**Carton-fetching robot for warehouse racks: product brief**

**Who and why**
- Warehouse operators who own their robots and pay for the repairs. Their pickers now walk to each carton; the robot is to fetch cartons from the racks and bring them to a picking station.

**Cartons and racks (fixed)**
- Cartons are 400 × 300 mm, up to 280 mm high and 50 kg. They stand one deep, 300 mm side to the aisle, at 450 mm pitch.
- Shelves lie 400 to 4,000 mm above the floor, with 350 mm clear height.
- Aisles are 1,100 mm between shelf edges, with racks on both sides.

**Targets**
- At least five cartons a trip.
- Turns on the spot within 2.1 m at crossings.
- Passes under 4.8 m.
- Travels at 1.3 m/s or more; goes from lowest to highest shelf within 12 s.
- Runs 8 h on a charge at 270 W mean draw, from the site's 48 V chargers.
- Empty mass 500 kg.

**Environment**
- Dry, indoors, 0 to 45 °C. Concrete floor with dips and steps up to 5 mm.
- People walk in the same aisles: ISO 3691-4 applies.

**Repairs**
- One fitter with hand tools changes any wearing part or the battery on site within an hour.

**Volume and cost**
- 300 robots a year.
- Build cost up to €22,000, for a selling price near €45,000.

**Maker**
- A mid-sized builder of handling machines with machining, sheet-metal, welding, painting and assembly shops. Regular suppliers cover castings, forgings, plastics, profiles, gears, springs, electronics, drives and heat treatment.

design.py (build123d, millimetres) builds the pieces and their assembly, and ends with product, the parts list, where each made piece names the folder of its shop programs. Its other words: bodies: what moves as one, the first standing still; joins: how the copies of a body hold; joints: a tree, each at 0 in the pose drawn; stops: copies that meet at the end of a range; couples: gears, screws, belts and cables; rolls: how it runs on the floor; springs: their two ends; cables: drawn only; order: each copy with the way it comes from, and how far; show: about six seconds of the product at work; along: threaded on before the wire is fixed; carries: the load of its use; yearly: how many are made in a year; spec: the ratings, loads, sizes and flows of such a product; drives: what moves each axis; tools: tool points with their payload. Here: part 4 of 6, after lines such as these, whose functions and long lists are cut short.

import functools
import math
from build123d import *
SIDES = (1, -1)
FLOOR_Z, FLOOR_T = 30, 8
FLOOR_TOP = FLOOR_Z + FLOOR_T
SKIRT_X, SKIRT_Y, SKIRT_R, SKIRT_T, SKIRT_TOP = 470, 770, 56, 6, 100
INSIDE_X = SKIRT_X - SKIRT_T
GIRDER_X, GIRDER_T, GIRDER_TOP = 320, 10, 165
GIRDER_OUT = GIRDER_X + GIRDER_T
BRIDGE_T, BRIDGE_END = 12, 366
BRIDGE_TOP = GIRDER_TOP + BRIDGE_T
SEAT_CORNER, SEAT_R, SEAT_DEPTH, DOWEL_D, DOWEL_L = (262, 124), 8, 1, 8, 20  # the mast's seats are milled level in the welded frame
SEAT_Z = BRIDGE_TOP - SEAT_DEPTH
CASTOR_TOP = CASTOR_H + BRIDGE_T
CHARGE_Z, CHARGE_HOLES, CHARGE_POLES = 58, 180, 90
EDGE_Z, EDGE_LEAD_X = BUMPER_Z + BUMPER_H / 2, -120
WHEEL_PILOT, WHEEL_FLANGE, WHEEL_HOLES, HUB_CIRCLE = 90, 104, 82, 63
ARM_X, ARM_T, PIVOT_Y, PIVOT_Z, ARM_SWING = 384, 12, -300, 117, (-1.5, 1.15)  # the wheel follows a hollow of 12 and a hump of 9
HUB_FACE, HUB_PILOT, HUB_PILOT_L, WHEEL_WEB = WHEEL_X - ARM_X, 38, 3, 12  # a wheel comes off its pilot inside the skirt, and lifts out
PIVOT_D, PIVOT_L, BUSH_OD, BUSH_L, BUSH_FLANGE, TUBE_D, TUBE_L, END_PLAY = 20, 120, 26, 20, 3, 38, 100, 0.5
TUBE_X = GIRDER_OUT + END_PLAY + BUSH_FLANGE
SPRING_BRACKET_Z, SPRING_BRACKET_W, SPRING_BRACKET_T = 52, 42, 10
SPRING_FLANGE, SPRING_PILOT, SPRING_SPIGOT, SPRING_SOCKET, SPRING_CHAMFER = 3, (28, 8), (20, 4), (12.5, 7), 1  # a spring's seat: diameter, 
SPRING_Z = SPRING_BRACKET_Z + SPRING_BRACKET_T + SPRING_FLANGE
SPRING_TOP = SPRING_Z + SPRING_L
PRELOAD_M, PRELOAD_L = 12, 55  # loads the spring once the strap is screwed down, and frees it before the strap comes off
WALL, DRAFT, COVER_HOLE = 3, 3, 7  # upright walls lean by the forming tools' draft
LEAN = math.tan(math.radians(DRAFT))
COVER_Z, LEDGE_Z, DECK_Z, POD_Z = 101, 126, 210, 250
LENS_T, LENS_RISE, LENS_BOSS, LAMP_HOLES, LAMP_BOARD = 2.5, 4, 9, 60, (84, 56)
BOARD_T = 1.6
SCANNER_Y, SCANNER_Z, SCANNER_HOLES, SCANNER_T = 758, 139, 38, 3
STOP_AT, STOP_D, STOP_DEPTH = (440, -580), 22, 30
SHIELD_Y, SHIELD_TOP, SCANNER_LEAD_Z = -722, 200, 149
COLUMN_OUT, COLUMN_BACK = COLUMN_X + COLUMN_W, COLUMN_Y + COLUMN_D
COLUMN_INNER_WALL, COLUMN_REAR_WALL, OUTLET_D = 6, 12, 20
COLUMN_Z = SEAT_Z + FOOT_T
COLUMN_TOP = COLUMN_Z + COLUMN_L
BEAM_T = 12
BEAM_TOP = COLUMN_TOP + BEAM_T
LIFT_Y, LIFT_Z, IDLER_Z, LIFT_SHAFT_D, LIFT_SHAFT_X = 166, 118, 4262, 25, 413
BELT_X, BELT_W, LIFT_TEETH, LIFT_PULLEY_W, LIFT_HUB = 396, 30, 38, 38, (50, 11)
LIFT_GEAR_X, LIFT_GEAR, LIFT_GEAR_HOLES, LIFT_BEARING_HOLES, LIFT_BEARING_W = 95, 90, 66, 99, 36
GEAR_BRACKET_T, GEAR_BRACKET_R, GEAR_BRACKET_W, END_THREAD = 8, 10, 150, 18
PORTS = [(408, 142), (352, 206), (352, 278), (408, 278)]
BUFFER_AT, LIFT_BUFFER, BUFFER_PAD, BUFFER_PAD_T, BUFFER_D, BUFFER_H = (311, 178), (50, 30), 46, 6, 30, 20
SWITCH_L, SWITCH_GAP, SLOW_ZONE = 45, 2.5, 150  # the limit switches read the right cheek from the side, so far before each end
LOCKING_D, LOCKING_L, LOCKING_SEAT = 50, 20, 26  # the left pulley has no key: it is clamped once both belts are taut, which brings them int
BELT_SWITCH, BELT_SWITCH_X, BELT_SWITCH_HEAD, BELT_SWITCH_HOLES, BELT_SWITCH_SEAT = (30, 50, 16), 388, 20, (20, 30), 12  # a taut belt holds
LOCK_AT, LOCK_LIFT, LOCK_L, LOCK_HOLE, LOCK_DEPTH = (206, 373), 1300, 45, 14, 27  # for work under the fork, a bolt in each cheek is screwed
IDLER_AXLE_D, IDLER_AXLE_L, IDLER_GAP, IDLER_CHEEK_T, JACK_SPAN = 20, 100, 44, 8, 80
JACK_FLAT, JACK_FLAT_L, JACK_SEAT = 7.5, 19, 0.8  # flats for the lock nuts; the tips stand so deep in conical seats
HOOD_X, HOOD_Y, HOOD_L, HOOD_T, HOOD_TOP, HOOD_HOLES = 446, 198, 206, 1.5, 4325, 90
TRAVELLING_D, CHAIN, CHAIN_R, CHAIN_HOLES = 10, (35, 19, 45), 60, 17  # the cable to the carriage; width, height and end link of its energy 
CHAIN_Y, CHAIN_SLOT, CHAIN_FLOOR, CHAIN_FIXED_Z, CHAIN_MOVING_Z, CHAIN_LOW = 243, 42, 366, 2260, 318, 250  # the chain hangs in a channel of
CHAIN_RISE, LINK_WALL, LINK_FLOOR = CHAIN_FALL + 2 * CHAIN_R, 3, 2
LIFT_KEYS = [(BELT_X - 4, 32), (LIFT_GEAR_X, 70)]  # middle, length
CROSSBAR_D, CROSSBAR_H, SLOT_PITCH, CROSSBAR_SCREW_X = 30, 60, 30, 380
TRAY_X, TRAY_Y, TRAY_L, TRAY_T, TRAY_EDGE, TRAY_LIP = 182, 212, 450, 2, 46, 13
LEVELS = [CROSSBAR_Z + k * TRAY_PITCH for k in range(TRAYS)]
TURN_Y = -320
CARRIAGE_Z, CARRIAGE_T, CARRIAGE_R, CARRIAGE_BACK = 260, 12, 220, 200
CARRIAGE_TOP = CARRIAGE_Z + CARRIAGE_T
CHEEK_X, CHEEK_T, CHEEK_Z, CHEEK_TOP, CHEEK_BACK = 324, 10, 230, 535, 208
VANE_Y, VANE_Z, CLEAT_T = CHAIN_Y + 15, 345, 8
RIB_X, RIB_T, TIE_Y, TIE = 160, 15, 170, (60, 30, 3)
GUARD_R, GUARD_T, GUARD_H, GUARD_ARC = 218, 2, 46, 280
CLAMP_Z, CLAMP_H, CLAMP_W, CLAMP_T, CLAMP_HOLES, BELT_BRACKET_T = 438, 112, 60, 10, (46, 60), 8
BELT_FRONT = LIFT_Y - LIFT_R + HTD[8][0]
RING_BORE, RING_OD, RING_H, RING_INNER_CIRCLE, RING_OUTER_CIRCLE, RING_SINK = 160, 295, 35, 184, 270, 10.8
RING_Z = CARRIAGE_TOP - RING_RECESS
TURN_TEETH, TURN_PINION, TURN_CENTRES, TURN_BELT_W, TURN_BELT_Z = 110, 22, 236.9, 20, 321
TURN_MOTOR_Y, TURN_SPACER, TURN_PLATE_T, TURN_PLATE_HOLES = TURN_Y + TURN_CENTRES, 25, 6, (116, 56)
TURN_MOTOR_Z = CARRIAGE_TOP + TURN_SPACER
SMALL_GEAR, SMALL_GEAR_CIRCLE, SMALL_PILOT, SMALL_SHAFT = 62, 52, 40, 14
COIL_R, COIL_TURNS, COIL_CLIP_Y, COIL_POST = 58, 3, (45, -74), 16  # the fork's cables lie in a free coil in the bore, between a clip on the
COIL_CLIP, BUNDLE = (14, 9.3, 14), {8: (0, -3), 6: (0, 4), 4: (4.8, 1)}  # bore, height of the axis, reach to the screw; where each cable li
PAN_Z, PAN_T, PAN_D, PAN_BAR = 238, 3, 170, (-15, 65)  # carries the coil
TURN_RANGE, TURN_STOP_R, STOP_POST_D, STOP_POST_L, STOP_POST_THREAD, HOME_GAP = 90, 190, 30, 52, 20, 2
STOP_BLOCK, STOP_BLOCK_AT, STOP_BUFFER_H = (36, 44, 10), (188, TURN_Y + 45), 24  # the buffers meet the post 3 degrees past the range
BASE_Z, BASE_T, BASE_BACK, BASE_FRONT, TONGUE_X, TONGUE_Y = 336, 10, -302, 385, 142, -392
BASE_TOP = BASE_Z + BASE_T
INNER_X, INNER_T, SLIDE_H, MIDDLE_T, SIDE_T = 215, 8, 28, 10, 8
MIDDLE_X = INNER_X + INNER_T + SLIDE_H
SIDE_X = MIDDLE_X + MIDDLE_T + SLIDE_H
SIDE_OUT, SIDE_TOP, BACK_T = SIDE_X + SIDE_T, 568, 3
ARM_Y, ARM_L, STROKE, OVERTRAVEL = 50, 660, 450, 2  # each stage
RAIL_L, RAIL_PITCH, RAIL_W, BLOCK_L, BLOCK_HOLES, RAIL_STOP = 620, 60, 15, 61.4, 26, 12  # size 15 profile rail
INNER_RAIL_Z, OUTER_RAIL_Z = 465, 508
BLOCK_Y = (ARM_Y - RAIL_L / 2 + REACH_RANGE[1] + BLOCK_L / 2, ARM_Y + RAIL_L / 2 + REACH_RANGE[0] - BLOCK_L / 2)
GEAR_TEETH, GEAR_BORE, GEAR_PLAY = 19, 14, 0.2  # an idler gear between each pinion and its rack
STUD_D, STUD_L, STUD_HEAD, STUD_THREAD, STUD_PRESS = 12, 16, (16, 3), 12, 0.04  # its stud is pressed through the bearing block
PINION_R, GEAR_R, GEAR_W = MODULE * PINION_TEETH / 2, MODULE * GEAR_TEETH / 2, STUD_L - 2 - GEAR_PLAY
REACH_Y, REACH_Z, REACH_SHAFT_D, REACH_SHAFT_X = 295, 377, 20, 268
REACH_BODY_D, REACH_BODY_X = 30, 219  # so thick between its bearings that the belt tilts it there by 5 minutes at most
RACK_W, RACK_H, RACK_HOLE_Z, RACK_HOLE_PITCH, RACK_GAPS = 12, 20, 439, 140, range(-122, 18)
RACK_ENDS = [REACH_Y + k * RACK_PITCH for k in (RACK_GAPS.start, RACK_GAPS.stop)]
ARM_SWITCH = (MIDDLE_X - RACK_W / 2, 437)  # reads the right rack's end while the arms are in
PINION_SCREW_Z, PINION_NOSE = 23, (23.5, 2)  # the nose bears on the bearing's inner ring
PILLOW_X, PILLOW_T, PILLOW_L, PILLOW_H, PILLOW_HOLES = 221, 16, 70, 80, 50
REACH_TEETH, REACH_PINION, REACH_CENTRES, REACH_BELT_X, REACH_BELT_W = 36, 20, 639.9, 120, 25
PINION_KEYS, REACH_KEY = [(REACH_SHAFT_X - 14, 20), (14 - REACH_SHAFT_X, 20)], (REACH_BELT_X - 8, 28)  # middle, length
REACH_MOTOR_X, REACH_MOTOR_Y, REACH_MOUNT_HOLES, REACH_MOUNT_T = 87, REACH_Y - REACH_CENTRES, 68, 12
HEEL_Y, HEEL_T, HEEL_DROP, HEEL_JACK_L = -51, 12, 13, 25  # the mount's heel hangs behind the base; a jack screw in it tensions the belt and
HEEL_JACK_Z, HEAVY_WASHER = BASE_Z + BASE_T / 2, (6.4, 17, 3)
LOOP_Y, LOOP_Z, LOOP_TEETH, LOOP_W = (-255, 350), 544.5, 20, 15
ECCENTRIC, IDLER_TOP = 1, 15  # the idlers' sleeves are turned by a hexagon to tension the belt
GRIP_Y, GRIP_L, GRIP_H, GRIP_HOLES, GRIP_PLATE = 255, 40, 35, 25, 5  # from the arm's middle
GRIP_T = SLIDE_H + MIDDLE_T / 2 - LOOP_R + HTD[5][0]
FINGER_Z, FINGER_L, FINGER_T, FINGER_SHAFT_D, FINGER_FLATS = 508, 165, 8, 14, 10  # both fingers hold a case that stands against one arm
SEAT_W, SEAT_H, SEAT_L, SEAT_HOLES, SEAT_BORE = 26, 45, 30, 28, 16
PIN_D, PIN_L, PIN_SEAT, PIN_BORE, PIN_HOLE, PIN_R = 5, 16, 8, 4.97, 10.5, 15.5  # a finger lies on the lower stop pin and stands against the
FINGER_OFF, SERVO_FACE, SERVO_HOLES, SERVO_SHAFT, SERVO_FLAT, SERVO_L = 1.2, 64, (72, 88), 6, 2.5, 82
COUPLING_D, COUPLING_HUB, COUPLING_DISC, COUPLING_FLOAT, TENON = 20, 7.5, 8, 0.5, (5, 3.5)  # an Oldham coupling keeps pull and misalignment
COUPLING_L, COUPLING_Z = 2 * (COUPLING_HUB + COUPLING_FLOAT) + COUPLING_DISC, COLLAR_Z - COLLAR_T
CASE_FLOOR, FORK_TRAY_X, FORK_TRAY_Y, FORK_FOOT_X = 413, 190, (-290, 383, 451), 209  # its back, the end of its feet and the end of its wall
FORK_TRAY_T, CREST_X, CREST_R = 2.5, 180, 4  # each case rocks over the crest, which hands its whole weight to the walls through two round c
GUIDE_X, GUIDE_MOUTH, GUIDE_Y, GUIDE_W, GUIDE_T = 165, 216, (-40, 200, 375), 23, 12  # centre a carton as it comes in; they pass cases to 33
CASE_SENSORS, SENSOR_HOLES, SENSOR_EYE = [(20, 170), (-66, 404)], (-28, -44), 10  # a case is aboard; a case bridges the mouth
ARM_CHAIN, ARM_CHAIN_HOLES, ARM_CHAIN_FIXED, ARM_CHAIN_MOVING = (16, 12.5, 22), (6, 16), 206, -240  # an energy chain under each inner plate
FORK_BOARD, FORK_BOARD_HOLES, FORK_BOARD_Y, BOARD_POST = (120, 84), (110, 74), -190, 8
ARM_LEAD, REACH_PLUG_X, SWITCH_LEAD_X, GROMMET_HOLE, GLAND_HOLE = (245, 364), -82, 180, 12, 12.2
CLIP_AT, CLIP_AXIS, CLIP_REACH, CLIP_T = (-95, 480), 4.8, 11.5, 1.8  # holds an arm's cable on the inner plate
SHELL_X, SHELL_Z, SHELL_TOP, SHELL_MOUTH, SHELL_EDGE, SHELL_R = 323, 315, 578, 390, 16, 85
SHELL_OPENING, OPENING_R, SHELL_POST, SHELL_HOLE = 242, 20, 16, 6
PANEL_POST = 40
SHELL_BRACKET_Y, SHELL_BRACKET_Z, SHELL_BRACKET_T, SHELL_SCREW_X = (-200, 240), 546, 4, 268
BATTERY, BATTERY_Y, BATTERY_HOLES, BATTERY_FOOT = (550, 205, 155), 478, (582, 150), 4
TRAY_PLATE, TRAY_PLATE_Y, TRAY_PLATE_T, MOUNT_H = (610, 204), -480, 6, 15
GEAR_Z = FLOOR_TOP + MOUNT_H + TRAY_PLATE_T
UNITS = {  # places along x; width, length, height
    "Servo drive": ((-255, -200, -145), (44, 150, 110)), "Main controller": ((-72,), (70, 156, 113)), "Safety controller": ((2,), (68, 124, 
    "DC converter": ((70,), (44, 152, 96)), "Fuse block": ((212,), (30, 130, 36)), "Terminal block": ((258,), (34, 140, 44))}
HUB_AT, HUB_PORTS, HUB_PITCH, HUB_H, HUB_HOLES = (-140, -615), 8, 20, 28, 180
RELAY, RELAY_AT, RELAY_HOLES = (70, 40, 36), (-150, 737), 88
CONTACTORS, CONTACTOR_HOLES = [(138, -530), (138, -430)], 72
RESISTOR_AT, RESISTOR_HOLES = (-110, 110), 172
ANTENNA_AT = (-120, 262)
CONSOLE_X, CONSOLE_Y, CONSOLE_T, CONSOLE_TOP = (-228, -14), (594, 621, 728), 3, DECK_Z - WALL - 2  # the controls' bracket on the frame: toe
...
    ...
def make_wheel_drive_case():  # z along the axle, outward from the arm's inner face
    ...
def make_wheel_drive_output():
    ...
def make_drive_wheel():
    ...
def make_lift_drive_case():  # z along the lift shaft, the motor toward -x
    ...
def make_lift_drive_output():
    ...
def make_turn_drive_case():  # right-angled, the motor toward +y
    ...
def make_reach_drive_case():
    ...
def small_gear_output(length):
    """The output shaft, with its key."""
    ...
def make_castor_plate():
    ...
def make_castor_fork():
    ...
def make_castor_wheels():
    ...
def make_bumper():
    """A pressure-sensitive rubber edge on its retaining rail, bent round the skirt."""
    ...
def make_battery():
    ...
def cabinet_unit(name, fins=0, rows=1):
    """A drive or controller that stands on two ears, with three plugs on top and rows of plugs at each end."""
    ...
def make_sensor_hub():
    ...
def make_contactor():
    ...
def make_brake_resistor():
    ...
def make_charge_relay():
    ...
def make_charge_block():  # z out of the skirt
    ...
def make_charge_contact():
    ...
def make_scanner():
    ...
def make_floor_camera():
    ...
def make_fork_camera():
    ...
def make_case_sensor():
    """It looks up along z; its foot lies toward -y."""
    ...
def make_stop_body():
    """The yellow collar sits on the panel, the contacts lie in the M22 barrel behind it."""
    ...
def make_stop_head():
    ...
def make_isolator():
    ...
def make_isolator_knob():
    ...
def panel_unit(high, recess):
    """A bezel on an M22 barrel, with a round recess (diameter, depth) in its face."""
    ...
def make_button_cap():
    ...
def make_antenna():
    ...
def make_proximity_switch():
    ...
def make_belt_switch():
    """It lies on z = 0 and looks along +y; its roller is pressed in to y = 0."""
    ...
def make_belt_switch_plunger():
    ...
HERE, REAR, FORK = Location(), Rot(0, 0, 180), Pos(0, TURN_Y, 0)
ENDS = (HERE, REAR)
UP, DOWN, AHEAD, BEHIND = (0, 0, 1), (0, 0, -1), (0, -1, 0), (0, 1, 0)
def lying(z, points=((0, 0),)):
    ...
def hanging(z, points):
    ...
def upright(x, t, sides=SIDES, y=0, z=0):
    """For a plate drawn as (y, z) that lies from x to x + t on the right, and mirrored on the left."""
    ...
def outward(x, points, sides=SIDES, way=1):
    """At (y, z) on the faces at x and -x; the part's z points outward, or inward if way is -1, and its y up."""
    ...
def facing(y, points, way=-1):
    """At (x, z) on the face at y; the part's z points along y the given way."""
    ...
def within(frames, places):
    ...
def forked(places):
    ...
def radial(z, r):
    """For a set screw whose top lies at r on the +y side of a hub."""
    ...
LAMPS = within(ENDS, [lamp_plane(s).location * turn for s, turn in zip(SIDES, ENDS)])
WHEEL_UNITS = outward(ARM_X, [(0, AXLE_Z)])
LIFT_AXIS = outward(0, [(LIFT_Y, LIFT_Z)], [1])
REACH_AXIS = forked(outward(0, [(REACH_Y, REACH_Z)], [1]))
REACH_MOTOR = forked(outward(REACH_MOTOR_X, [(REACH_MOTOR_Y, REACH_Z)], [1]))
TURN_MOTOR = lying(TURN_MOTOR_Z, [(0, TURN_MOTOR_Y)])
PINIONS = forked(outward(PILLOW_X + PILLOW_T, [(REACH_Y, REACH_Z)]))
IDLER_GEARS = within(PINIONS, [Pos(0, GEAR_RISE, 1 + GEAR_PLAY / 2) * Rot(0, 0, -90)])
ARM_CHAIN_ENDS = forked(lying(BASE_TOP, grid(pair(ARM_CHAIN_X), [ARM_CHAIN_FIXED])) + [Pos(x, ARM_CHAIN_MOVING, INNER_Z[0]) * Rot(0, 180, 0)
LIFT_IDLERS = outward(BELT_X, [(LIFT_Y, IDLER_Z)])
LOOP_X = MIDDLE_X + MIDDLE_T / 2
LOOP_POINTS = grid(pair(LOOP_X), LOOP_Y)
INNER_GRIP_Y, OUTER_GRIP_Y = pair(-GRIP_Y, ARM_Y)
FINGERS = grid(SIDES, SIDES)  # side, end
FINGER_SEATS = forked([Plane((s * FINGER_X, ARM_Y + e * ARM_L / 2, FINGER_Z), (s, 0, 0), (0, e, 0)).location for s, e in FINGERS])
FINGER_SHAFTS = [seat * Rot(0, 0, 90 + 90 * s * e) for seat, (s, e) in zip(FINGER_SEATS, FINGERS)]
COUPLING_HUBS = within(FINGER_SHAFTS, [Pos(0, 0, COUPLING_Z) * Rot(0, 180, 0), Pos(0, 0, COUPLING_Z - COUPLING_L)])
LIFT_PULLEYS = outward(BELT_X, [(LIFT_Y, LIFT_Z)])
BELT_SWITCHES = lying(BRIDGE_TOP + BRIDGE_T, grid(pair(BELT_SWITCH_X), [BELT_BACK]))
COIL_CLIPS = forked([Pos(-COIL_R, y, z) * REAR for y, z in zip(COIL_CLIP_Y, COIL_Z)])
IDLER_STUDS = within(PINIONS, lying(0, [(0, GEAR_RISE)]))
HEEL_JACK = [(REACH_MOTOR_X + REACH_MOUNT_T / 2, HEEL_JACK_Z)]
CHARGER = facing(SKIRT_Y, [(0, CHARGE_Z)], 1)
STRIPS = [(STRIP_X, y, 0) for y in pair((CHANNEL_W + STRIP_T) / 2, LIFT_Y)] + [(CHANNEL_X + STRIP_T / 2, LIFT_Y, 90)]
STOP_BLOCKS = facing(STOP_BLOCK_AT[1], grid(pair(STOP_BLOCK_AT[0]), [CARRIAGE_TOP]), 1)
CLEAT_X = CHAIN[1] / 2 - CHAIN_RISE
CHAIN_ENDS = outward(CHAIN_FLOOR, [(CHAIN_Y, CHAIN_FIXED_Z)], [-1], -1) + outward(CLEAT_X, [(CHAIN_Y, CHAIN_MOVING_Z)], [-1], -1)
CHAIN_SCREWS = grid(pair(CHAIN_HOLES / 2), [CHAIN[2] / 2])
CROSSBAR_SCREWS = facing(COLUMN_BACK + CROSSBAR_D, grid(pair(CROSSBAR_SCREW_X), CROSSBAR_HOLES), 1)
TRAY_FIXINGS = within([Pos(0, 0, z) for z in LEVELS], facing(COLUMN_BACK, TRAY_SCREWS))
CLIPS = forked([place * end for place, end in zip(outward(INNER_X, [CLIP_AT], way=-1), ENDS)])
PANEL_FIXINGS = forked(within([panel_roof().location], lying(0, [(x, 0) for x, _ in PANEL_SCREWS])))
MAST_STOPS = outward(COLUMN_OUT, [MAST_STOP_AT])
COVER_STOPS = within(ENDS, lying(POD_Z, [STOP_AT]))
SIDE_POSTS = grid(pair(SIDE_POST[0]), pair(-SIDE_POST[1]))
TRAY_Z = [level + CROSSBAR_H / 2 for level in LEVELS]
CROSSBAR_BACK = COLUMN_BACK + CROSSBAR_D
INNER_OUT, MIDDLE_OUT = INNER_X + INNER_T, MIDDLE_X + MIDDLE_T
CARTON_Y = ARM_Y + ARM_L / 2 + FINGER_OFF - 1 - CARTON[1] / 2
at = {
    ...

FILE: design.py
    "Pivot tube": outward(TUBE_X, [(PIVOT_Y, PIVOT_Z)]),
    "Pivot bush": within(outward(TUBE_X, [(PIVOT_Y, PIVOT_Z)]), [Rot(180, 0, 0), Pos(0, 0, TUBE_L)]),
    "Pivot bolt": outward(GIRDER_OUT + PIVOT_L, [(PIVOT_Y, PIVOT_Z)]),
    "Pivot nut": outward(GIRDER_X, [(PIVOT_Y, PIVOT_Z)], way=-1),
    "Spring bracket": [place * turn for place, turn in zip(lying(SPRING_BRACKET_Z, SPRINGS), ENDS)],
    "Spring seat": lying(SPRING_Z, SPRINGS) + hanging(SPRING_TOP, SPRINGS),
    "Suspension spring": lying(SPRING_Z, SPRINGS),
    "Preload screw": lying(SPRING_TOP + SPRING_FLANGE + SPRING_SPIGOT[1] - SPRING_SOCKET[1] + PRELOAD_L, SPRINGS),
    "Preload nut": lying(BRIDGE_TOP + BRIDGE_T, SPRINGS),
    "Girder strap": [Pos(0, 0, BRIDGE_TOP), Pos(0, 0, BRIDGE_TOP + BRIDGE_T) * Rot(0, 180, 0)],
    "Strap screw": lying(BRIDGE_TOP + BRIDGE_T, flipped(STRAP_HOLES)),
    "Wheel gear motor": WHEEL_UNITS,
    "Wheel gear motor output": WHEEL_UNITS,
    "Wheel motor screw": within(WHEEL_UNITS, lying(ARM_T, square(WHEEL_HOLES, WHEEL_HOLES))),
    "Drive wheel": WHEEL_UNITS,
    "Wheel screw": within(WHEEL_UNITS, lying(HUB_FACE + WHEEL_WEB, circle(HUB_CIRCLE, 6))),
    "Lift gear motor": outward(LIFT_GEAR_X, [(LIFT_Y, LIFT_Z)], [1]),
    "Lift gear motor output": outward(LIFT_GEAR_X, [(LIFT_Y, LIFT_Z)], [1]),
    "Lift gear bracket": [HERE],
    "Lift gear screw": outward(LIFT_GEAR_X - LIFT_GEAR / 2 - GEAR_BRACKET_T, square(LIFT_GEAR_HOLES, LIFT_GEAR_HOLES, LIFT_Y, LIFT_Z), [1], -1),
    "Lift bracket screw": lying(FLOOR_TOP + GEAR_BRACKET_T, GEAR_FOOT_HOLES),
    "Lift shaft": LIFT_AXIS,
    "Lift pulley key": within(LIFT_AXIS, lying(LIFT_KEYS[0][0])),
    "Lift gear key": within(LIFT_AXIS, [Pos(0, 0, LIFT_GEAR_X)]),
    "Lift bearing housing": outward(GIRDER_OUT, [(LIFT_Y, LIFT_Z)]),
    "Lift bearing insert": outward(GIRDER_OUT, [(LIFT_Y, LIFT_Z)]),
    "Lift bearing screw": outward(GIRDER_OUT + 13, grid(pair(LIFT_BEARING_HOLES / 2, LIFT_Y), [LIFT_Z])),
    "Lift pulley": LIFT_PULLEYS[:1],
    "Lift end washer": within(LIFT_PULLEYS[:1], lying(LIFT_PULLEY_W / 2)),
    "Lift end screw": within(LIFT_PULLEYS[:1], lying(LIFT_PULLEY_W / 2 + 3)),
    "Clamped lift pulley": LIFT_PULLEYS[1:],
    "Locking assembly": within(LIFT_PULLEYS[1:], lying(LIFT_PULLEY_W / 2 - LOCKING_SEAT)),
    "Belt switch": BELT_SWITCHES,
    "Belt switch plunger": BELT_SWITCHES,
    "Belt switch screw": within(BELT_SWITCHES, lying(BELT_SWITCH_SEAT, BELT_SWITCH_SCREWS)),
    "Rubber mount": lying(FLOOR_TOP, MOUNT_HOLES),
    "Electronics plate": lying(FLOOR_TOP + MOUNT_H),
    "Mount screw": lying(GEAR_Z, MOUNT_HOLES),
    **{name: lying(GEAR_Z, grid(places, [TRAY_PLATE_Y])) for name, (places, _) in UNITS.items()},
    "Contactor": lying(GEAR_Z, CONTACTORS),
    "Unit screw": lying(GEAR_Z + 2, UNIT_SCREWS),
    "Battery": lying(FLOOR_TOP, [(0, BATTERY_Y)]),
    "Battery screw": lying(FLOOR_TOP + BATTERY_FOOT, square(*BATTERY_HOLES, 0, BATTERY_Y)),
    "Braking resistor": lying(FLOOR_TOP, [RESISTOR_AT]),
    "Charging relay": lying(FLOOR_TOP, [RELAY_AT]),
    "Floor camera": lying(FLOOR_TOP),
    "Floor screw": lying(FLOOR_TOP + 2, FLOOR_SCREWS),
    "Charging block": CHARGER,
    "Charging contact": within(CHARGER, lying(0, grid(pair(CHARGE_POLES / 2), [0]))),
    "Contact nut": within(CHARGER, hanging(0, grid(pair(CHARGE_POLES / 2), [0]))),
    "Charging block screw": within(CHARGER, lying(4, grid(pair(CHARGE_HOLES / 2), [0]))),
    "Bumper": list(ENDS),
    "Bumper screw": within(ENDS, facing(SKIRT_T - SKIRT_Y, grid(BUMPER_FRONT, [EDGE_Z]), 1) + outward(INSIDE_X, grid(BUMPER_SIDE, [EDGE_Z]), way=-1)),
    "Scanner bracket": list(ENDS),
    "Scanner shield": list(ENDS),
    "Sensor hub": within(ENDS, lying(CASTOR_TOP, [HUB_AT])),
    "Hub screw": within(ENDS, lying(CASTOR_TOP + 4, HUB_SCREWS)),
    "Laser scanner": within(ENDS, lying(SCANNER_Z, [(0, -SCANNER_Y)])),
    "Scanner screw": within(ENDS, hanging(SCANNER_Z - SCANNER_T, square(SCANNER_HOLES, SCANNER_HOLES, 0, -SCANNER_Y)[::3])),
    "Scanner bracket screw": within(ENDS, lying(CASTOR_TOP + SCANNER_T, SCANNER_FOOT_HOLES)),
    "Cover post": within(ENDS, lying(BRIDGE_TOP, COVER_POSTS)) + lying(BRIDGE_TOP, DECK_POSTS + SIDE_POSTS[::2]),
    "Tall cover post": within(ENDS, lying(CASTOR_TOP, NOSE_POSTS)),
    "Short cover post": lying(COLUMN_Z, SIDE_POSTS[1::2]),
    "End cover": [HERE],
    "Rear cover": [REAR],
    "Side cover": list(ENDS),
    "Deck": lying(DECK_Z - WALL),
    "Deck screw": lying(DECK_Z, DECK_POSTS),
    "Cover screw": within(ENDS, lying(DECK_Z, COVER_POSTS + NOSE_POSTS)) + lying(DECK_Z, SIDE_POSTS),
    "Lamp lens": LAMPS,
    "Lamp board": within(LAMPS, lying(-LENS_T - LENS_BOSS - BOARD_T)),
    "Lamp screw": within(LAMPS, hanging(-LENS_T - LENS_BOSS - BOARD_T, grid(pair(LAMP_HOLES / 2), [0]))),
    "Emergency stop body": COVER_STOPS + MAST_STOPS,
    "Emergency stop head": COVER_STOPS + MAST_STOPS,
    "Control bracket": [HERE],
    "Control bracket screw": lying(CASTOR_TOP + CONSOLE_T, CONSOLE_HOLES),
    "Panel nut": within(COVER_STOPS, hanging(-WALL, [(0, 0)])) + hanging(CONSOLE_TOP - CONSOLE_T, CONTROLS),
    "Main switch": lying(CONSOLE_TOP, CONTROLS[:1]),
    "Main switch knob": lying(CONSOLE_TOP, CONTROLS[:1]),
    "Push button body": lying(CONSOLE_TOP, CONTROLS[1:-1]),
    "Push button cap": lying(CONSOLE_TOP, CONTROLS[1:-1]),
    "Sounder": lying(CONSOLE_TOP, CONTROLS[-1:]),
    "Antenna": lying(DECK_Z, [ANTENNA_AT]),
    "Antenna nut": hanging(DECK_Z - WALL, [ANTENNA_AT]),
    "Right column": lying(COLUMN_Z),
    "Left column": lying(COLUMN_Z),
    "Running strip": [Pos(s * x, y, COLUMN_Z) * Rot(0, 0, angle) for s in SIDES for x, y, angle in STRIPS],
    "Right mast foot": lying(SEAT_Z),
    "Left mast foot": lying(SEAT_Z),
    "Column foot screw": hanging(SEAT_Z, flipped(PORTS)),
    "Mast foot washer": lying(COLUMN_Z, flipped(FOOT_HOLES)),
    "Mast foot screw": lying(COLUMN_Z + 2.5, flipped(FOOT_HOLES)),
    "Dowel pin": lying(SEAT_Z - 8, flipped(FOOT_DOWELS)) + forked(lying(BASE_Z - 12, TURN_DOWELS)),
    "Head plate": lying(COLUMN_TOP),
    "Tie tube": [Pos(0, 250, BEAM_TOP + TIE[1] / 2), Pos(0, TIE_Y, CARRIAGE_Z - TIE[1] / 2)],
    "Head screw": lying(BEAM_TOP, flipped(PORTS)),
    "Idler cheek": [p for s in SIDES for x in (BELT_X - IDLER_GAP / 2 - IDLER_CHEEK_T, BELT_X + IDLER_GAP / 2) for p in upright(x, IDLER_CHEEK_T, [s], LIFT_Y, BEAM_TOP)],
    "Idler axle": LIFT_IDLERS,
    "Lift idler pulley": LIFT_IDLERS,
    "Lift idler bearing": LIFT_IDLERS,
    "Jack screw": lying(BEAM_TOP - JACK_SEAT + 100, JACKS),
    "Jack nut": lying(IDLER_Z + JACK_FLAT, JACKS),
    "Lift belt": [Plane((s * BELT_X, LIFT_Y, LIFT_Z), UP, (1, 0, 0)).location for s in SIDES],  # open lengths whose ends meet in the clamps; drawn closed
    "Hood": within(lying(0, [(0, HOOD_Y)]), ENDS),
    "Hood screw": outward(HOOD_X + HOOD_T, grid(pair(HOOD_HOLES / 2, HOOD_Y), [COLUMN_TOP + BEAM_T / 2])),
    "Lift buffer": lying(COLUMN_Z, flipped([BUFFER_AT])) + hanging(COLUMN_TOP, flipped([BUFFER_AT])),
    "Buffer": within(STOP_BLOCKS, hanging(0, [(0, STOP_BUFFER_H)])),
    "Safety switch": outward(CHEEK_X + CHEEK_T + SWITCH_GAP, LIMITS, [1], -1) + forked(facing(RACK_ENDS[0] - SWITCH_GAP, [ARM_SWITCH], 1)),
    "Proximity switch": lying(BASE_Z - STOP_POST_L - HOME_GAP, [HOME_SWITCH]),
    "Switch lock nut": outward(CHAIN_FLOOR, LIMITS, [1], -1) + lying(CARRIAGE_TOP, [HOME_SWITCH])
    + forked(facing(BASE_BACK + BACK_T, [ARM_SWITCH], 1) + facing(BASE_BACK, [ARM_SWITCH])),
    "Crossbar": [Pos(0, COLUMN_BACK + CROSSBAR_D / 2, z) for z in LEVELS],
    "Crossbar washer": CROSSBAR_SCREWS,
    "Crossbar screw": within(CROSSBAR_SCREWS, lying(2)),
    "Tray": [Pos(0, TRAY_Y, z) for z in TRAY_Z],
    "Tray bracket": [Pos(0, CROSSBAR_BACK, z) for z in LEVELS],
    "Tray washer": TRAY_FIXINGS,
    "Tray screw": within(TRAY_FIXINGS, lying(3)),
    "Mast chain end": CHAIN_ENDS,
    "Cleat screw": within(CHAIN_ENDS, lying(LINK_FLOOR, CHAIN_SCREWS)),
    "Column grommet": outward(CHAIN_FLOOR, [COLUMN_OUTLET], [-1], -1),
    "Cable gland": forked(outward(FORK_TRAY_X - FORK_TRAY_T, [ARM_LEAD], way=-1)),
    "Gland nut": forked(outward(FORK_TRAY_X, [ARM_LEAD])),
    "Carriage plate": lying(CARRIAGE_Z),
    "Carriage rib": upright(RIB_X - RIB_T / 2, RIB_T),
    "Carriage cheek": upright(CHEEK_X, CHEEK_T),
    "Buffer pad": lying(CHEEK_Z - BUFFER_PAD_T, flipped([BUFFER_AT])) + lying(CHEEK_TOP, flipped([BUFFER_AT])),
    "Belt bracket": [place * end for place, end in zip(facing(BELT_FRONT + BELT_BRACKET_T, grid(pair(BELT_X), [CLAMP_Z])), ENDS)],
    "Stop block": STOP_BLOCKS,
    "Cleat bracket": upright(CLEAT_X, CLEAT_T, [-1]),
    "Turn guard": [Pos(0, TURN_Y, CARRIAGE_TOP) * Rot(0, 0, 270 - GUARD_ARC / 2)],
    "Coil pan": forked(lying(PAN_Z)),
    "Coil post": forked(lying(BASE_TOP, COIL_SCREWS[1:])),
    "Coil clip": COIL_CLIPS,
    "Coil clip screw": within(COIL_CLIPS, lying(CLIP_T, [(COIL_CLIP[2], 0)])),
    "Lock bolt": outward(CHEEK_X + CHEEK_T - LOCK_L, [LOCK_AT], way=-1),
    "Lock bolt nut": outward(CHEEK_X, [LOCK_AT], way=-1),
    "Guide roller": outward(CHEEK_X + CHEEK_T, ROLLERS),
    "Roller nut": outward(CHEEK_X, ROLLERS, way=-1),
    "Lift belt clamp": facing(BELT_FRONT, grid(pair(BELT_X), [CLAMP_Z])),
    "Lift clamp screw": facing(BELT_FRONT - CLAMP_T, flipped(square(*CLAMP_HOLES, BELT_X, CLAMP_Z))),
    "Turn bearing outer ring": forked(lying(RING_Z)),
    "Turn bearing inner ring": forked(lying(RING_Z)),
    "Outer ring screw": forked(lying(RING_Z + RING_H - RING_SINK, circle(RING_OUTER_CIRCLE, 12, start=15))),
    "Turn pulley": forked(hanging(BASE_Z, [(0, 0)])),
    "Turn pulley screw": forked(lying(BASE_Z, PULLEY_SCREWS)),
    "Inner ring screw": forked(lying(BASE_TOP, RING_SCREWS)),
    "Turn motor post": lying(CARRIAGE_TOP, TURN_POSTS),
    "Turn motor plate": TURN_MOTOR,
    "Turn plate screw": lying(TURN_MOTOR_Z + TURN_PLATE_T, TURN_POSTS),
    "Turn gear motor": TURN_MOTOR,
    "Turn gear motor output": TURN_MOTOR,
    "Turn motor screw": within(TURN_MOTOR, lying(TURN_PLATE_T, SMALL_GEAR_HOLES)),
    "Turn motor pulley": lying(TURN_BELT_Z, [(0, TURN_MOTOR_Y)]),
    "Turn belt": [Pos(0, TURN_Y, TURN_BELT_Z) * Rot(0, 0, 90)],
    "Pulley set screw": within(lying(TURN_BELT_Z, [(0, TURN_MOTOR_Y)]), radial(0, key_top(SMALL_SHAFT) + 6))
    + within(REACH_MOTOR, radial(REACH_BELT_X + 19 - REACH_MOTOR_X, key_top(SMALL_SHAFT) + 6))
    + within(REACH_AXIS, radial(REACH_BELT_X - 19, key_top(REACH_BODY_D) + 6)) + within(PINIONS, radial(PINION_SCREW_Z, key_top(REACH_SHAFT_D) + 6)),
    "Fork base": forked(lying(BASE_Z)),
    "Stop post": lying(BASE_Z, [HOME_SWITCH]),
    "Stop post screw": lying(BASE_TOP, [HOME_SWITCH]),
    "Fork side": forked(upright(SIDE_X, SIDE_T)),
    "Fork side screw": forked(hanging(BASE_Z, grid(pair(SIDE_X + SIDE_T / 2), SIDE_SCREWS))),
    "Fork back": [FORK],
    "Clinch nut": forked(outward(SIDE_X - BACK_T, BACK_SCREWS, way=-1)) + within(PANEL_FIXINGS, hanging(-BACK_T, [(0, 0)])),
    "Fork back screw": forked(outward(SIDE_OUT, BACK_SCREWS)),
    "Fork tray": [FORK],
    "Grommet": within(ENDS, facing(SHIELD_Y, [(0, SCANNER_LEAD_Z)], 1)),
    "Fork tray screw": forked(lying(BASE_TOP + FORK_TRAY_T, FORK_TRAY_HOLES) + lying(BASE_TOP + 2, SENSOR_SCREWS)),
    "Case guide": forked([Pos(0, 0, CASE_FLOOR), Pos(0, 0, CASE_FLOOR + GUIDE_T) * Rot(0, 180, 0)]),
    "Guide nut": forked(hanging(CASE_FLOOR - FORK_TRAY_T, flipped(GUIDE_SCREWS))),
    "Guide screw": forked(lying(CASE_FLOOR + GUIDE_T, flipped(GUIDE_SCREWS))),
    "Fork camera": forked(lying(BASE_TOP, [(0, FORK_CAMERA_Y)])),
    "Case sensor": forked(lying(BASE_TOP, CASE_SENSORS)),
    "Board post": forked(lying(BASE_TOP, FORK_BOARD_POSTS)),
    "Fork board": forked(lying(BASE_TOP + BOARD_POST, [(0, FORK_BOARD_Y)])),
    "Board screw": forked(lying(BASE_TOP + BOARD_POST + BOARD_T, FORK_BOARD_POSTS)),
    "Reach motor mount": forked(upright(REACH_MOTOR_X, REACH_MOUNT_T, [1], REACH_MOTOR_Y, REACH_Z)),
    "Reach mount washer": forked(hanging(BASE_Z, REACH_FOOT_HOLES)),
    "Reach mount screw": forked(hanging(BASE_Z - HEAVY_WASHER[2], REACH_FOOT_HOLES)),
    "Reach jack screw": forked(facing(TONGUE_Y - HEEL_JACK_L, HEEL_JACK)),
    "Reach jack nut": forked(facing(REACH_MOTOR_Y + HEEL_Y - HEEL_T, HEEL_JACK)),
    "Reach gear motor": REACH_MOTOR,
    "Reach gear motor output": REACH_MOTOR,
    "Reach motor screw": within(REACH_MOTOR, lying(REACH_MOUNT_T, SMALL_GEAR_HOLES)),
    "Reach motor pulley": within(REACH_MOTOR, [Pos(0, 0, REACH_BELT_X - REACH_MOTOR_X) * Rot(0, 180, 0)]),
    "Reach shaft pulley": within(REACH_AXIS, lying(REACH_BELT_X)),
    "Reach belt": forked([Plane((REACH_BELT_X, REACH_MOTOR_Y, REACH_Z), BEHIND, (1, 0, 0)).location]),
    "Reach shaft": REACH_AXIS,
    "Pinion key": within(REACH_AXIS, [Pos(0, 0, x) for x, _ in PINION_KEYS]),
    "Reach pulley key": within(REACH_AXIS, lying(REACH_KEY[0])),
    "Bearing block": forked(outward(PILLOW_X, [(REACH_Y, REACH_Z)])),
    "Reach bearing outer ring": within(PINIONS, lying(-7)),
    "Reach bearing inner ring": within(PINIONS, lying(-7)),
    "Bearing block screw": forked(hanging(BASE_Z, grid(pair(PILLOW_X + PILLOW_T / 2), pair(PILLOW_HOLES / 2, REACH_Y)))),
    "Pinion": PINIONS,
    "Idler gear": IDLER_GEARS,
    "Idler gear bush": within(IDLER_GEARS, [Rot(180, 0, 0), Pos(0, 0, GEAR_W)]),
    "Idler stud": IDLER_STUDS,
    "Idler gear washer": within(IDLER_STUDS, lying(STUD_L)),
    "Idler gear screw": within(IDLER_STUDS, lying(STUD_L + 1.6)),
    "Rack": forked(upright(MIDDLE_X - RACK_W, RACK_W)),
    "Rack screw": forked(outward(MIDDLE_OUT, grid(RACK_HOLES, [RACK_HOLE_Z]))),
    "Middle plate": forked(upright(MIDDLE_X, MIDDLE_T)),
    "Inner plate": forked(outward(INNER_X, [(ARM_Y, 0)])),
    "Profile rail": forked(outward(MIDDLE_OUT, [(ARM_Y, OUTER_RAIL_Z)]) + outward(INNER_OUT, [(ARM_Y, INNER_RAIL_Z)])),
    "Rail block": forked(outward(MIDDLE_OUT, grid(BLOCK_Y, [OUTER_RAIL_Z])) + outward(INNER_OUT, grid(BLOCK_Y, [INNER_RAIL_Z]))),
    "Rail screw": forked(outward(MIDDLE_OUT + 9.7, grid(RAIL_HOLES, [OUTER_RAIL_Z])) + outward(INNER_OUT + 9.7, grid(RAIL_HOLES, [INNER_RAIL_Z]))),
    "Rail stop": forked(outward(MIDDLE_OUT, grid(RAIL_STOPS, [OUTER_RAIL_Z])) + outward(INNER_OUT, grid(RAIL_STOPS, [INNER_RAIL_Z]))),
    "Rail stop screw": forked(outward(MIDDLE_OUT + RAIL_STOP, grid(RAIL_STOPS, [OUTER_RAIL_Z])) + outward(INNER_OUT + RAIL_STOP, grid(RAIL_STOPS, [INNER_RAIL_Z]))),
    "Outer block screw": forked(outward(SIDE_OUT, block_holes(OUTER_RAIL_Z))),
    "Inner block screw": forked(outward(MIDDLE_OUT, block_holes(INNER_RAIL_Z))),
    "Arm idler pulley": forked(lying(LOOP_Z, LOOP_POINTS)),
    "Arm idler bearing": forked(lying(LOOP_Z, LOOP_POINTS)),

    "Arm idler screw": forked(lying(LOOP_Z + IDLER_TOP, grid(pair(LOOP_X), LOOP_SCREWS))),
    "Doubling belt": forked([Pos(s * LOOP_X, LOOP_Y[0], LOOP_Z) * Rot(0, 0, 90) for s in SIDES]),
    "Belt grip": forked(outward(SIDE_X, [(OUTER_GRIP_Y, LOOP_Z)], way=-1) + outward(INNER_OUT, [(INNER_GRIP_Y, LOOP_Z)])),
    "Grip plate": forked(outward(SIDE_X - GRIP_T - GRIP_PLATE, [(OUTER_GRIP_Y, LOOP_Z)]) + outward(INNER_OUT + GRIP_T + GRIP_PLATE, [(INNER_GRIP_Y, LOOP_Z)], way=-1)),
    "Outer grip screw": forked(outward(SIDE_OUT, grip_holes(OUTER_GRIP_Y))),
    "Inner grip screw": forked(outward(INNER_X, grip_holes(INNER_GRIP_Y), way=-1)),
    "Cable clip": CLIPS,
    "Clip screw": within(CLIPS, lying(CLIP_T, [(CLIP_REACH, 0)])),
    "Arm chain end": ARM_CHAIN_ENDS,
    "Arm chain screw": within(ARM_CHAIN_ENDS, lying(LINK_FLOOR, grid([0], ARM_CHAIN_HOLES))),
    "Finger seat": FINGER_SEATS,
    "Seat screw": forked(outward(INNER_X, [(y + ARM_Y, z) for y, z in SEAT_SCREWS], way=-1)),
    "Finger bush": within(FINGER_SEATS, [HERE, Pos(0, 0, -SEAT_L) * Rot(180, 0, 0)]),
    "Finger servo": FINGER_SEATS,
    "Finger servo output": FINGER_SHAFTS,
    "Servo screw": forked(outward(INNER_X, [(y + ARM_Y, z) for y, z in SERVO_SCREWS], way=-1)),
    "Finger shaft": FINGER_SHAFTS,
    "Finger stop pin": within(FINGER_SHAFTS, lying(-PIN_SEAT, PINS)),
    "Coupling hub": COUPLING_HUBS,
    "Coupling disc": within(FINGER_SHAFTS, lying(COUPLING_Z - COUPLING_L / 2)),
    "Coupling set screw": within(COUPLING_HUBS, radial(COUPLING_HUB / 2, SERVO_FLAT + 6)),
    "Finger": [seat * (Pos(0, 0, FINGER_OFF) if s * e < 0 else Pos(0, 0, FINGER_OFF + FINGER_T) * Rot(180, 0, 0)) for seat, (s, e) in zip(FINGER_SEATS, FINGERS)],
    "Finger washer": within(FINGER_SEATS, lying(FINGER_OFF + FINGER_T)),
    "Finger screw": within(FINGER_SEATS, lying(FINGER_OFF + FINGER_T + 1.6)),
    "Shell bracket": forked([Pos(0, y, 0) * end for end in ENDS for y in SHELL_BRACKET_Y]),
    "Shell bracket screw": forked(outward(SIDE_OUT, SHELL_BRACKET_HOLES)),
    "Shell post": forked(outward(SIDE_OUT, SHELL_POSTS)),
    "Right shroud shell": [FORK],
    "Left shroud shell": [FORK],
    "Shell screw": forked(lying(SHELL_TOP, grid(pair(SHELL_SCREW_X), SHELL_BRACKET_Y)) + outward(SIDE_OUT + SHELL_POST + WALL + 9 * LEAN, SHELL_POSTS)),
    "Centre panel": [FORK],
    "Panel post": forked(hanging(BASE_Z, PANEL_POSTS)),
    "Panel screw": within(PANEL_FIXINGS, lying(WALL)) + forked(hanging(BASE_Z - PANEL_POST - WALL - 10 * LEAN, PANEL_POSTS)),
    "Carton": forked(lying(CASE_FLOOR, [(0, CARTON_Y)])),
}


def placed(name, part):
    return [place * part for place in at[name]]


if __name__ == "__main__":
    assembly = Compound(children=[
        *placed("Floor plate", make_floor_plate()),  # Floor plate
        *placed("Front skirt", make_front_skirt()),  # Front skirt
        *placed("Rear skirt", make_rear_skirt()),  # Rear skirt
        *placed("Girder", make_girder()),  # Girder
        *placed("Bulkhead", make_bulkhead()),  # Bulkhead
        *placed("Outrigger", make_outrigger()),  # Outrigger
        *placed("Castor bridge", make_castor_bridge()),  # Castor bridge
        *placed("Nose bridge", make_nose_bridge()),  # Nose bridge
        *placed("Front bridge", make_front_bridge()),  # Front bridge
        *placed("Mast bridge", make_mast_bridge()),  # Mast bridge
        *placed("Pivot lug", make_pivot_lug()),  # Pivot lug
        *placed("Pivot cradle", make_pivot_cradle()),  # Pivot cradle
        *placed("Castor plate", make_castor_plate()),  # Castor plate
        *placed("Castor fork", make_castor_fork()),  # Castor fork
        *placed("Castor wheels", make_castor_wheels()),  # Castor wheels
        *placed("Castor screw", cap_screw(8, 20)),  # Castor screw
        *placed("Swing arm", make_swing_arm()),  # Swing arm
        *placed("Castor pad", make_castor_pad()),  # Castor pad
        *placed("Pivot tube", make_pivot_tube()),  # Pivot tube
        *placed("Pivot bush", flanged_bush(PIVOT_D + 0.02, BUSH_OD + 0.06, BUSH_L, 32, BUSH_FLANGE)),  # Pivot bush
        *placed("Pivot bolt", shoulder_screw(PIVOT_D, PIVOT_L, 16, 20)),  # Pivot bolt
        *placed("Pivot nut", nut(16, 24, 8)),  # Pivot nut
        *placed("Spring bracket", make_spring_bracket()),  # Spring bracket
        *placed("Spring seat", make_spring_seat()),  # Spring seat
        *placed("Suspension spring", make_suspension_spring()),  # Suspension spring
        *placed("Preload screw", set_screw(PRELOAD_M, PRELOAD_L)),  # Preload screw
        *placed("Preload nut", nut(PRELOAD_M, 18, 6)),  # Preload nut
        *placed("Girder strap", make_strap()),  # Girder strap
        *placed("Strap screw", cap_screw(10, 25)),  # Strap screw
        *placed("Wheel gear motor", make_wheel_drive_case()),  # Wheel gear motor
        *placed("Wheel gear motor output", make_wheel_drive_output()),  # Wheel gear motor output
        *placed("Wheel motor screw", cap_screw(8, 25)),  # Wheel motor screw
        *placed("Drive wheel", make_drive_wheel()),  # Drive wheel
        *placed("Wheel screw", cap_screw(8, 25)),  # Wheel screw
        *placed("Lift gear motor", make_lift_drive_case()),  # Lift gear motor
        *placed("Lift gear motor output", make_lift_drive_output()),  # Lift gear motor output
        *placed("Lift gear bracket", make_lift_gear_bracket()),  # Lift gear bracket
        *placed("Lift gear screw", cap_screw(8, 20)),  # Lift gear screw
        *placed("Lift bracket screw", cap_screw(8, 16)),  # Lift bracket screw
        *placed("Lift shaft", make_lift_shaft()),  # Lift shaft
        *placed("Lift pulley key", parallel_key(25, 32)),  # Lift pulley key
        *placed("Lift gear key", parallel_key(25, 70)),  # Lift gear key
        *placed("Lift bearing housing", make_lift_bearing_housing()),  # Lift bearing housing
        *placed("Lift bearing insert", make_lift_bearing_insert()),  # Lift bearing insert
        *placed("Lift bearing screw", cap_screw(10, 25)),  # Lift bearing screw
        *placed("Lift pulley", timing_pulley(8, LIFT_TEETH, LIFT_PULLEY_W, LIFT_SHAFT_D, 5, LIFT_HUB)),  # Lift pulley
        *placed("Lift end washer", ring(8.4, 32, 3)),  # Lift end washer
        *placed("Lift end screw", cap_screw(8, 20)),  # Lift end screw
        *placed("Clamped lift pulley", make_clamped_pulley()),  # Clamped lift pulley
        *placed("Locking assembly", make_locking_assembly()),  # Locking assembly
        *placed("Belt switch", make_belt_switch()),  # Belt switch
        *placed("Belt switch plunger", make_belt_switch_plunger()),  # Belt switch plunger
        *placed("Belt switch screw", cap_screw(4, 20)),  # Belt switch screw
        *placed("Rubber mount", rubber_buffer(20, MOUNT_H, 6, FLOOR_T, True)),  # Rubber mount
        *placed("Electronics plate", make_gear_plate()),  # Electronics plate
        *placed("Mount screw", cap_screw(6, 12)),  # Mount screw
        *placed("Servo drive", cabinet_unit("Servo drive", 11, 2)),  # Servo drive
        *placed("Main controller", cabinet_unit("Main controller", 11)),  # Main controller
        *placed("Safety controller", cabinet_unit("Safety controller", rows=2)),  # Safety controller
        *placed("DC converter", cabinet_unit("DC converter", 11)),  # DC converter
        *placed("Fuse block", cabinet_unit("Fuse block")),  # Fuse block
        *placed("Terminal block", cabinet_unit("Terminal block")),  # Terminal block
        *placed("Contactor", make_contactor()),  # Contactor
        *placed("Unit screw", cap_screw(4, 8)),  # Unit screw
        *placed("Battery", make_battery()),  # Battery
        *placed("Battery screw", cap_screw(8, 12)),  # Battery screw
        *placed("Braking resistor", make_brake_resistor()),  # Braking resistor
        *placed("Charging relay", make_charge_relay()),  # Charging relay
        *placed("Floor camera", make_floor_camera()),  # Floor camera
        *placed("Floor screw", cap_screw(4, 8)),  # Floor screw
        *placed("Charging block", make_charge_block()),  # Charging block
        *placed("Charging contact", make_charge_contact()),  # Charging contact
        *placed("Contact nut", nut(8, 13, 6.8)),  # Contact nut
        *placed("Charging block screw", cap_screw(5, 10)),  # Charging block screw
        *placed("Bumper", make_bumper()),  # Bumper
        *placed("Bumper screw", button_screw(5, 12)),  # Bumper screw
        *placed("Scanner bracket", make_scanner_bracket()),  # Scanner bracket
        *placed("Scanner shield", make_scanner_shield()),  # Scanner shield
        *placed("Sensor hub", make_sensor_hub()),  # Sensor hub
        *placed("Hub screw", button_screw(5, 12)),  # Hub screw
        *placed("Laser scanner", make_scanner()),  # Laser scanner
        *placed("Scanner screw", button_screw(3, 8)),  # Scanner screw
        *placed("Scanner bracket screw", button_screw(5, 12)),  # Scanner bracket screw
        *placed("Cover post", standoff(5, 30, 8)),  # Cover post
        *placed("Tall cover post", standoff(5, 100, 8)),  # Tall cover post
        *placed("Short cover post", standoff(5, 16, 8)),  # Short cover post
        *placed("End cover", make_end_cover()),  # End cover
        *placed("Rear cover", make_rear_cover()),  # Rear cover
        *placed("Side cover", make_side_cover()),  # Side cover
        *placed("Deck", make_deck()),  # Deck
        *placed("Deck screw", button_screw(5, 10)),  # Deck screw
        *placed("Cover screw", flanged_screw(5, 10)),  # Cover screw
        *placed("Lamp lens", make_lamp_lens()),  # Lamp lens
        *placed("Lamp board", make_lamp_board()),  # Lamp board
        *placed("Lamp screw", tapping_screw(2.9, 9.5)),  # Lamp screw
        *placed("Emergency stop body", make_stop_body()),  # Emergency stop body
        *placed("Emergency stop head", make_stop_head()),  # Emergency stop head
        *placed("Control bracket", make_control_bracket()),  # Control bracket
        *placed("Control bracket screw", button_screw(5, 12)),  # Control bracket screw
        *placed("Panel nut", nut(STOP_D, 27, 6)),  # Panel nut
        *placed("Main switch", make_isolator()),  # Main switch
        *placed("Main switch knob", make_isolator_knob()),  # Main switch knob
        *placed("Push button body", panel_unit(7, (22.1, 6))),  # Push button body
        *placed("Push button cap", make_button_cap()),  # Push button cap
        *placed("Sounder", panel_unit(12, (8, 4))),  # Sounder
        *placed("Antenna", make_antenna()),  # Antenna
        *placed("Antenna nut", nut(12, 18, 6)),  # Antenna nut
        *placed("Right column", make_right_column()),  # Right column
        *placed("Left column", make_left_column()),  # Left column
        *placed("Running strip", make_running_strip()),  # Running strip
        *placed("Right mast foot", make_right_foot()),  # Right mast foot
        *placed("Left mast foot", make_left_foot()),  # Left mast foot
        *placed("Column foot screw", sunk_screw(12, 40)),  # Column foot screw
        *placed("Mast foot washer", ring(13, 24, 2.5)),  # Mast foot washer
        *placed("Mast foot screw", cap_screw(12, 30)),  # Mast foot screw
        *placed("Dowel pin", dowel_pin(DOWEL_D, DOWEL_L)),  # Dowel pin
        *placed("Head plate", make_head_plate()),  # Head plate
        *placed("Tie tube", make_tie_tube()),  # Tie tube
        *placed("Head screw", cap_screw(12, 35)),  # Head screw
        *placed("Idler cheek", make_idler_cheek()),  # Idler cheek
        *placed("Idler axle", make_idler_axle()),  # Idler axle
        *placed("Lift idler pulley", timing_pulley(8, LIFT_TEETH, LIFT_PULLEY_W, 30, 5)),  # Lift idler pulley
        *placed("Lift idler bearing", idler_sleeve(IDLER_AXLE_D, 30, LIFT_PULLEY_W, IDLER_GAP / 2 - 0.2, IDLER_GAP / 2 - 0.2)),  # Lift idler bearing
        *placed("Jack screw", hex_screw(8, 100, 13, 5.3)),  # Jack screw
        *placed("Jack nut", nut(8, 13, 4)),  # Jack nut
        *placed("Lift belt", timing_belt(8, LIFT_TEETH, LIFT_TEETH, IDLER_Z - LIFT_Z, BELT_W)),  # Lift belt
        *placed("Hood", make_hood()),  # Hood
        *placed("Hood screw", button_screw(5, 10)),  # Hood screw
        *placed("Lift buffer", rubber_buffer(*LIFT_BUFFER, 10, 10)),  # Lift buffer
        *placed("Buffer", rubber_buffer(BUFFER_D, BUFFER_H, 8, 10)),  # Buffer
        *placed("Safety switch", make_proximity_switch()),  # Safety switch
        *placed("Proximity switch", make_proximity_switch()),  # Proximity switch
        *placed("Switch lock nut", nut(12, 17, 4)),  # Switch lock nut
        *placed("Crossbar", make_crossbar()),  # Crossbar
        *placed("Crossbar washer", ring(8.4, 24, 2)),  # Crossbar washer
        *placed("Crossbar screw", cap_screw(8, 45)),  # Crossbar screw
        *placed("Tray", make_tray()),  # Tray
        *placed("Tray bracket", make_tray_bracket()),  # Tray bracket
        *placed("Tray washer", ring(*HEAVY_WASHER)),  # Tray washer
        *placed("Tray screw", button_screw(6, 40)),  # Tray screw
        *placed("Mast chain end", chain_end(CHAIN, 5, CHAIN_SCREWS)),  # Mast chain end
        *placed("Cleat screw", button_screw(5, 10)),  # Cleat screw
        *placed("Column grommet", grommet(OUTLET_D, COLUMN_INNER_WALL, 15)),  # Column grommet
        *placed("Cable gland", gland(12, 15, 21, 7, 5)),  # Cable gland
        *placed("Gland nut", nut(12, 18, 5)),  # Gland nut
        *placed("Carriage plate", make_carriage_plate()),  # Carriage plate
        *placed("Carriage rib", make_carriage_rib()),  # Carriage rib
        *placed("Carriage cheek", make_cheek()),  # Carriage cheek
        *placed("Buffer pad", make_buffer_pad()),  # Buffer pad
        *placed("Belt bracket", make_belt_bracket()),  # Belt bracket
        *placed("Stop block", make_stop_block()),  # Stop block
        *placed("Cleat bracket", make_cleat_bracket()),  # Cleat bracket
        *placed("Turn guard", make_turn_guard()),  # Turn guard
        *placed("Coil pan", make_coil_pan()),  # Coil pan
        *placed("Coil post", standoff(5, COIL_POST, 8)),  # Coil post
        *placed("Coil clip", p_clip(*COIL_CLIP)),  # Coil clip
        *placed("Coil clip screw", button_screw(5, 10)),  # Coil clip screw
        *placed("Lock bolt", cap_screw(12, LOCK_L)),  # Lock bolt
        *placed("Lock bolt nut", nut(12, 18, 6)),  # Lock bolt nut
        *placed("Guide roller", make_guide_roller()),  # Guide roller
        *placed("Roller nut", nut(20, 30, 10)),  # Roller nut
        *placed("Lift belt clamp", make_lift_clamp()),  # Lift belt clamp
        *placed("Lift clamp screw", cap_screw(6, 16)),  # Lift clamp screw
        *placed("Turn bearing outer ring", make_turn_outer_ring()),  # Turn bearing outer ring
        *placed("Turn bearing inner ring", make_turn_inner_ring()),  # Turn bearing inner ring
        *placed("Outer ring screw", cap_screw(10, 35)),  # Outer ring screw
        *placed("Turn pulley", make_turn_pulley()),  # Turn pulley
        *placed("Turn pulley screw", sunk_screw(10, 50)),  # Turn pulley screw
        *placed("Inner ring screw", cap_screw(10, 60)),  # Inner ring screw
        *placed("Turn motor post", standoff(6, 25, 10)),  # Turn motor post
        *placed("Turn motor plate", make_turn_motor_plate()),  # Turn motor plate
        *placed("Turn plate screw", cap_screw(6, 16)),  # Turn plate screw
        *placed("Turn gear motor", make_turn_drive_case()),  # Turn gear motor
        *placed("Turn gear motor output", small_gear_output(36)),  # Turn gear motor output
        *placed("Turn motor screw", cap_screw(5, 16)),  # Turn motor screw
        *placed("Turn motor pulley", timing_pulley(8, TURN_PINION, TURN_BELT_W + 4, SMALL_SHAFT, 3, screw=0)),  # Turn motor pulley
        *placed("Turn belt", timing_belt(8, TURN_TEETH, TURN_PINION, TURN_CENTRES, TURN_BELT_W)),  # Turn belt
        *placed("Pulley set screw", set_screw(5, 6)),  # Pulley set screw
        *placed("Fork base", make_fork_base()),  # Fork base
        *placed("Stop post", make_stop_post()),  # Stop post
        *placed("Stop post screw", sunk_screw(10, 25)),  # Stop post screw
        *placed("Fork side", make_fork_side()),  # Fork side
        *placed("Fork side screw", cap_screw(4, 20)),  # Fork side screw
        *placed("Fork back", make_fork_back()),  # Fork back
        *placed("Clinch nut", make_clinch_nut()),  # Clinch nut
        *placed("Fork back screw", cap_screw(5, 14)),  # Fork back screw
        *placed("Fork tray", make_fork_tray()),  # Fork tray
        *placed("Grommet", grommet(GROMMET_HOLE, TRAY_T, 6)),  # Grommet
        *placed("Fork tray screw", cap_screw(4, 10)),  # Fork tray screw
        *placed("Case guide", make_case_guide()),  # Case guide
        *placed("Guide nut", make_clinch_nut()),  # Guide nut
        *placed("Guide screw", button_screw(5, 20)),  # Guide screw
        *placed("Fork camera", make_fork_camera()),  # Fork camera
        *placed("Case sensor", make_case_sensor()),  # Case sensor
        *placed("Board post", standoff(3, 8, 6)),  # Board post
        *placed("Fork board", make_fork_board()),  # Fork board
        *placed("Board screw", button_screw(3, 6)),  # Board screw
        *placed("Reach motor mount", make_reach_mount()),  # Reach motor mount
        *placed("Reach mount washer", ring(*HEAVY_WASHER)),  # Reach mount washer
        *placed("Reach mount screw", cap_screw(6, 25)),  # Reach mount screw
        *placed("Reach jack screw", hex_screw(6, HEEL_JACK_L, 10, 4)),  # Reach jack screw
        *placed("Reach jack nut", nut(6, 10, 5.2)),  # Reach jack nut
        *placed("Reach gear motor", make_reach_drive_case()),  # Reach gear motor
        *placed("Reach gear motor output", small_gear_output(57)),  # Reach gear motor output
        *placed("Reach motor screw", cap_screw(5, 20)),  # Reach motor screw
        *placed("Reach motor pulley", timing_pulley(5, REACH_PINION, REACH_BELT_W + 3, SMALL_SHAFT, 3, (30, 10), -19)),  # Reach motor pulley
        *placed("Reach shaft pulley", timing_pulley(5, REACH_TEETH, REACH_BELT_W + 3, REACH_BODY_D, 0, (48, 10), -19)),  # Reach shaft pulley
        *placed("Reach belt", timing_belt(5, REACH_PINION, REACH_TEETH, REACH_CENTRES, REACH_BELT_W)),  # Reach belt
        *placed("Reach shaft", make_reach_shaft()),  # Reach shaft
        *placed("Pinion key", parallel_key(20, 20)),  # Pinion key
        *placed("Reach pulley key", parallel_key(REACH_BODY_D, REACH_KEY[1])),  # Reach pulley key
        *placed("Bearing block", make_pillow()),  # Bearing block
        *placed("Reach bearing outer ring", ring(23.9, 32, 7)),  # Reach bearing outer ring
        *placed("Reach bearing inner ring", ring(REACH_SHAFT_D, 23.8, 7)),  # Reach bearing inner ring
        *placed("Bearing block screw", cap_screw(6, 20)),  # Bearing block screw
        *placed("Pinion", make_pinion()),  # Pinion
        *placed("Idler gear", make_idler_gear()),  # Idler gear
        *placed("Idler gear bush", flanged_bush(STUD_D + 0.01, GEAR_BORE + 0.04, 7, 20, 1)),  # Idler gear bush
        *placed("Idler stud", make_idler_stud()),  # Idler stud
        *placed("Idler gear washer", ring(6.4, 18, 1.6)),  # Idler gear washer
        *placed("Idler gear screw", button_screw(6, 12)),  # Idler gear screw
        *placed("Rack", make_rack()),  # Rack
        *placed("Rack screw", flanged_screw(5, 20)),  # Rack screw
        *placed("Middle plate", make_middle_plate()),  # Middle plate
        *placed("Inner plate", make_inner_plate()),  # Inner plate
        *placed("Profile rail", make_rail()),  # Profile rail
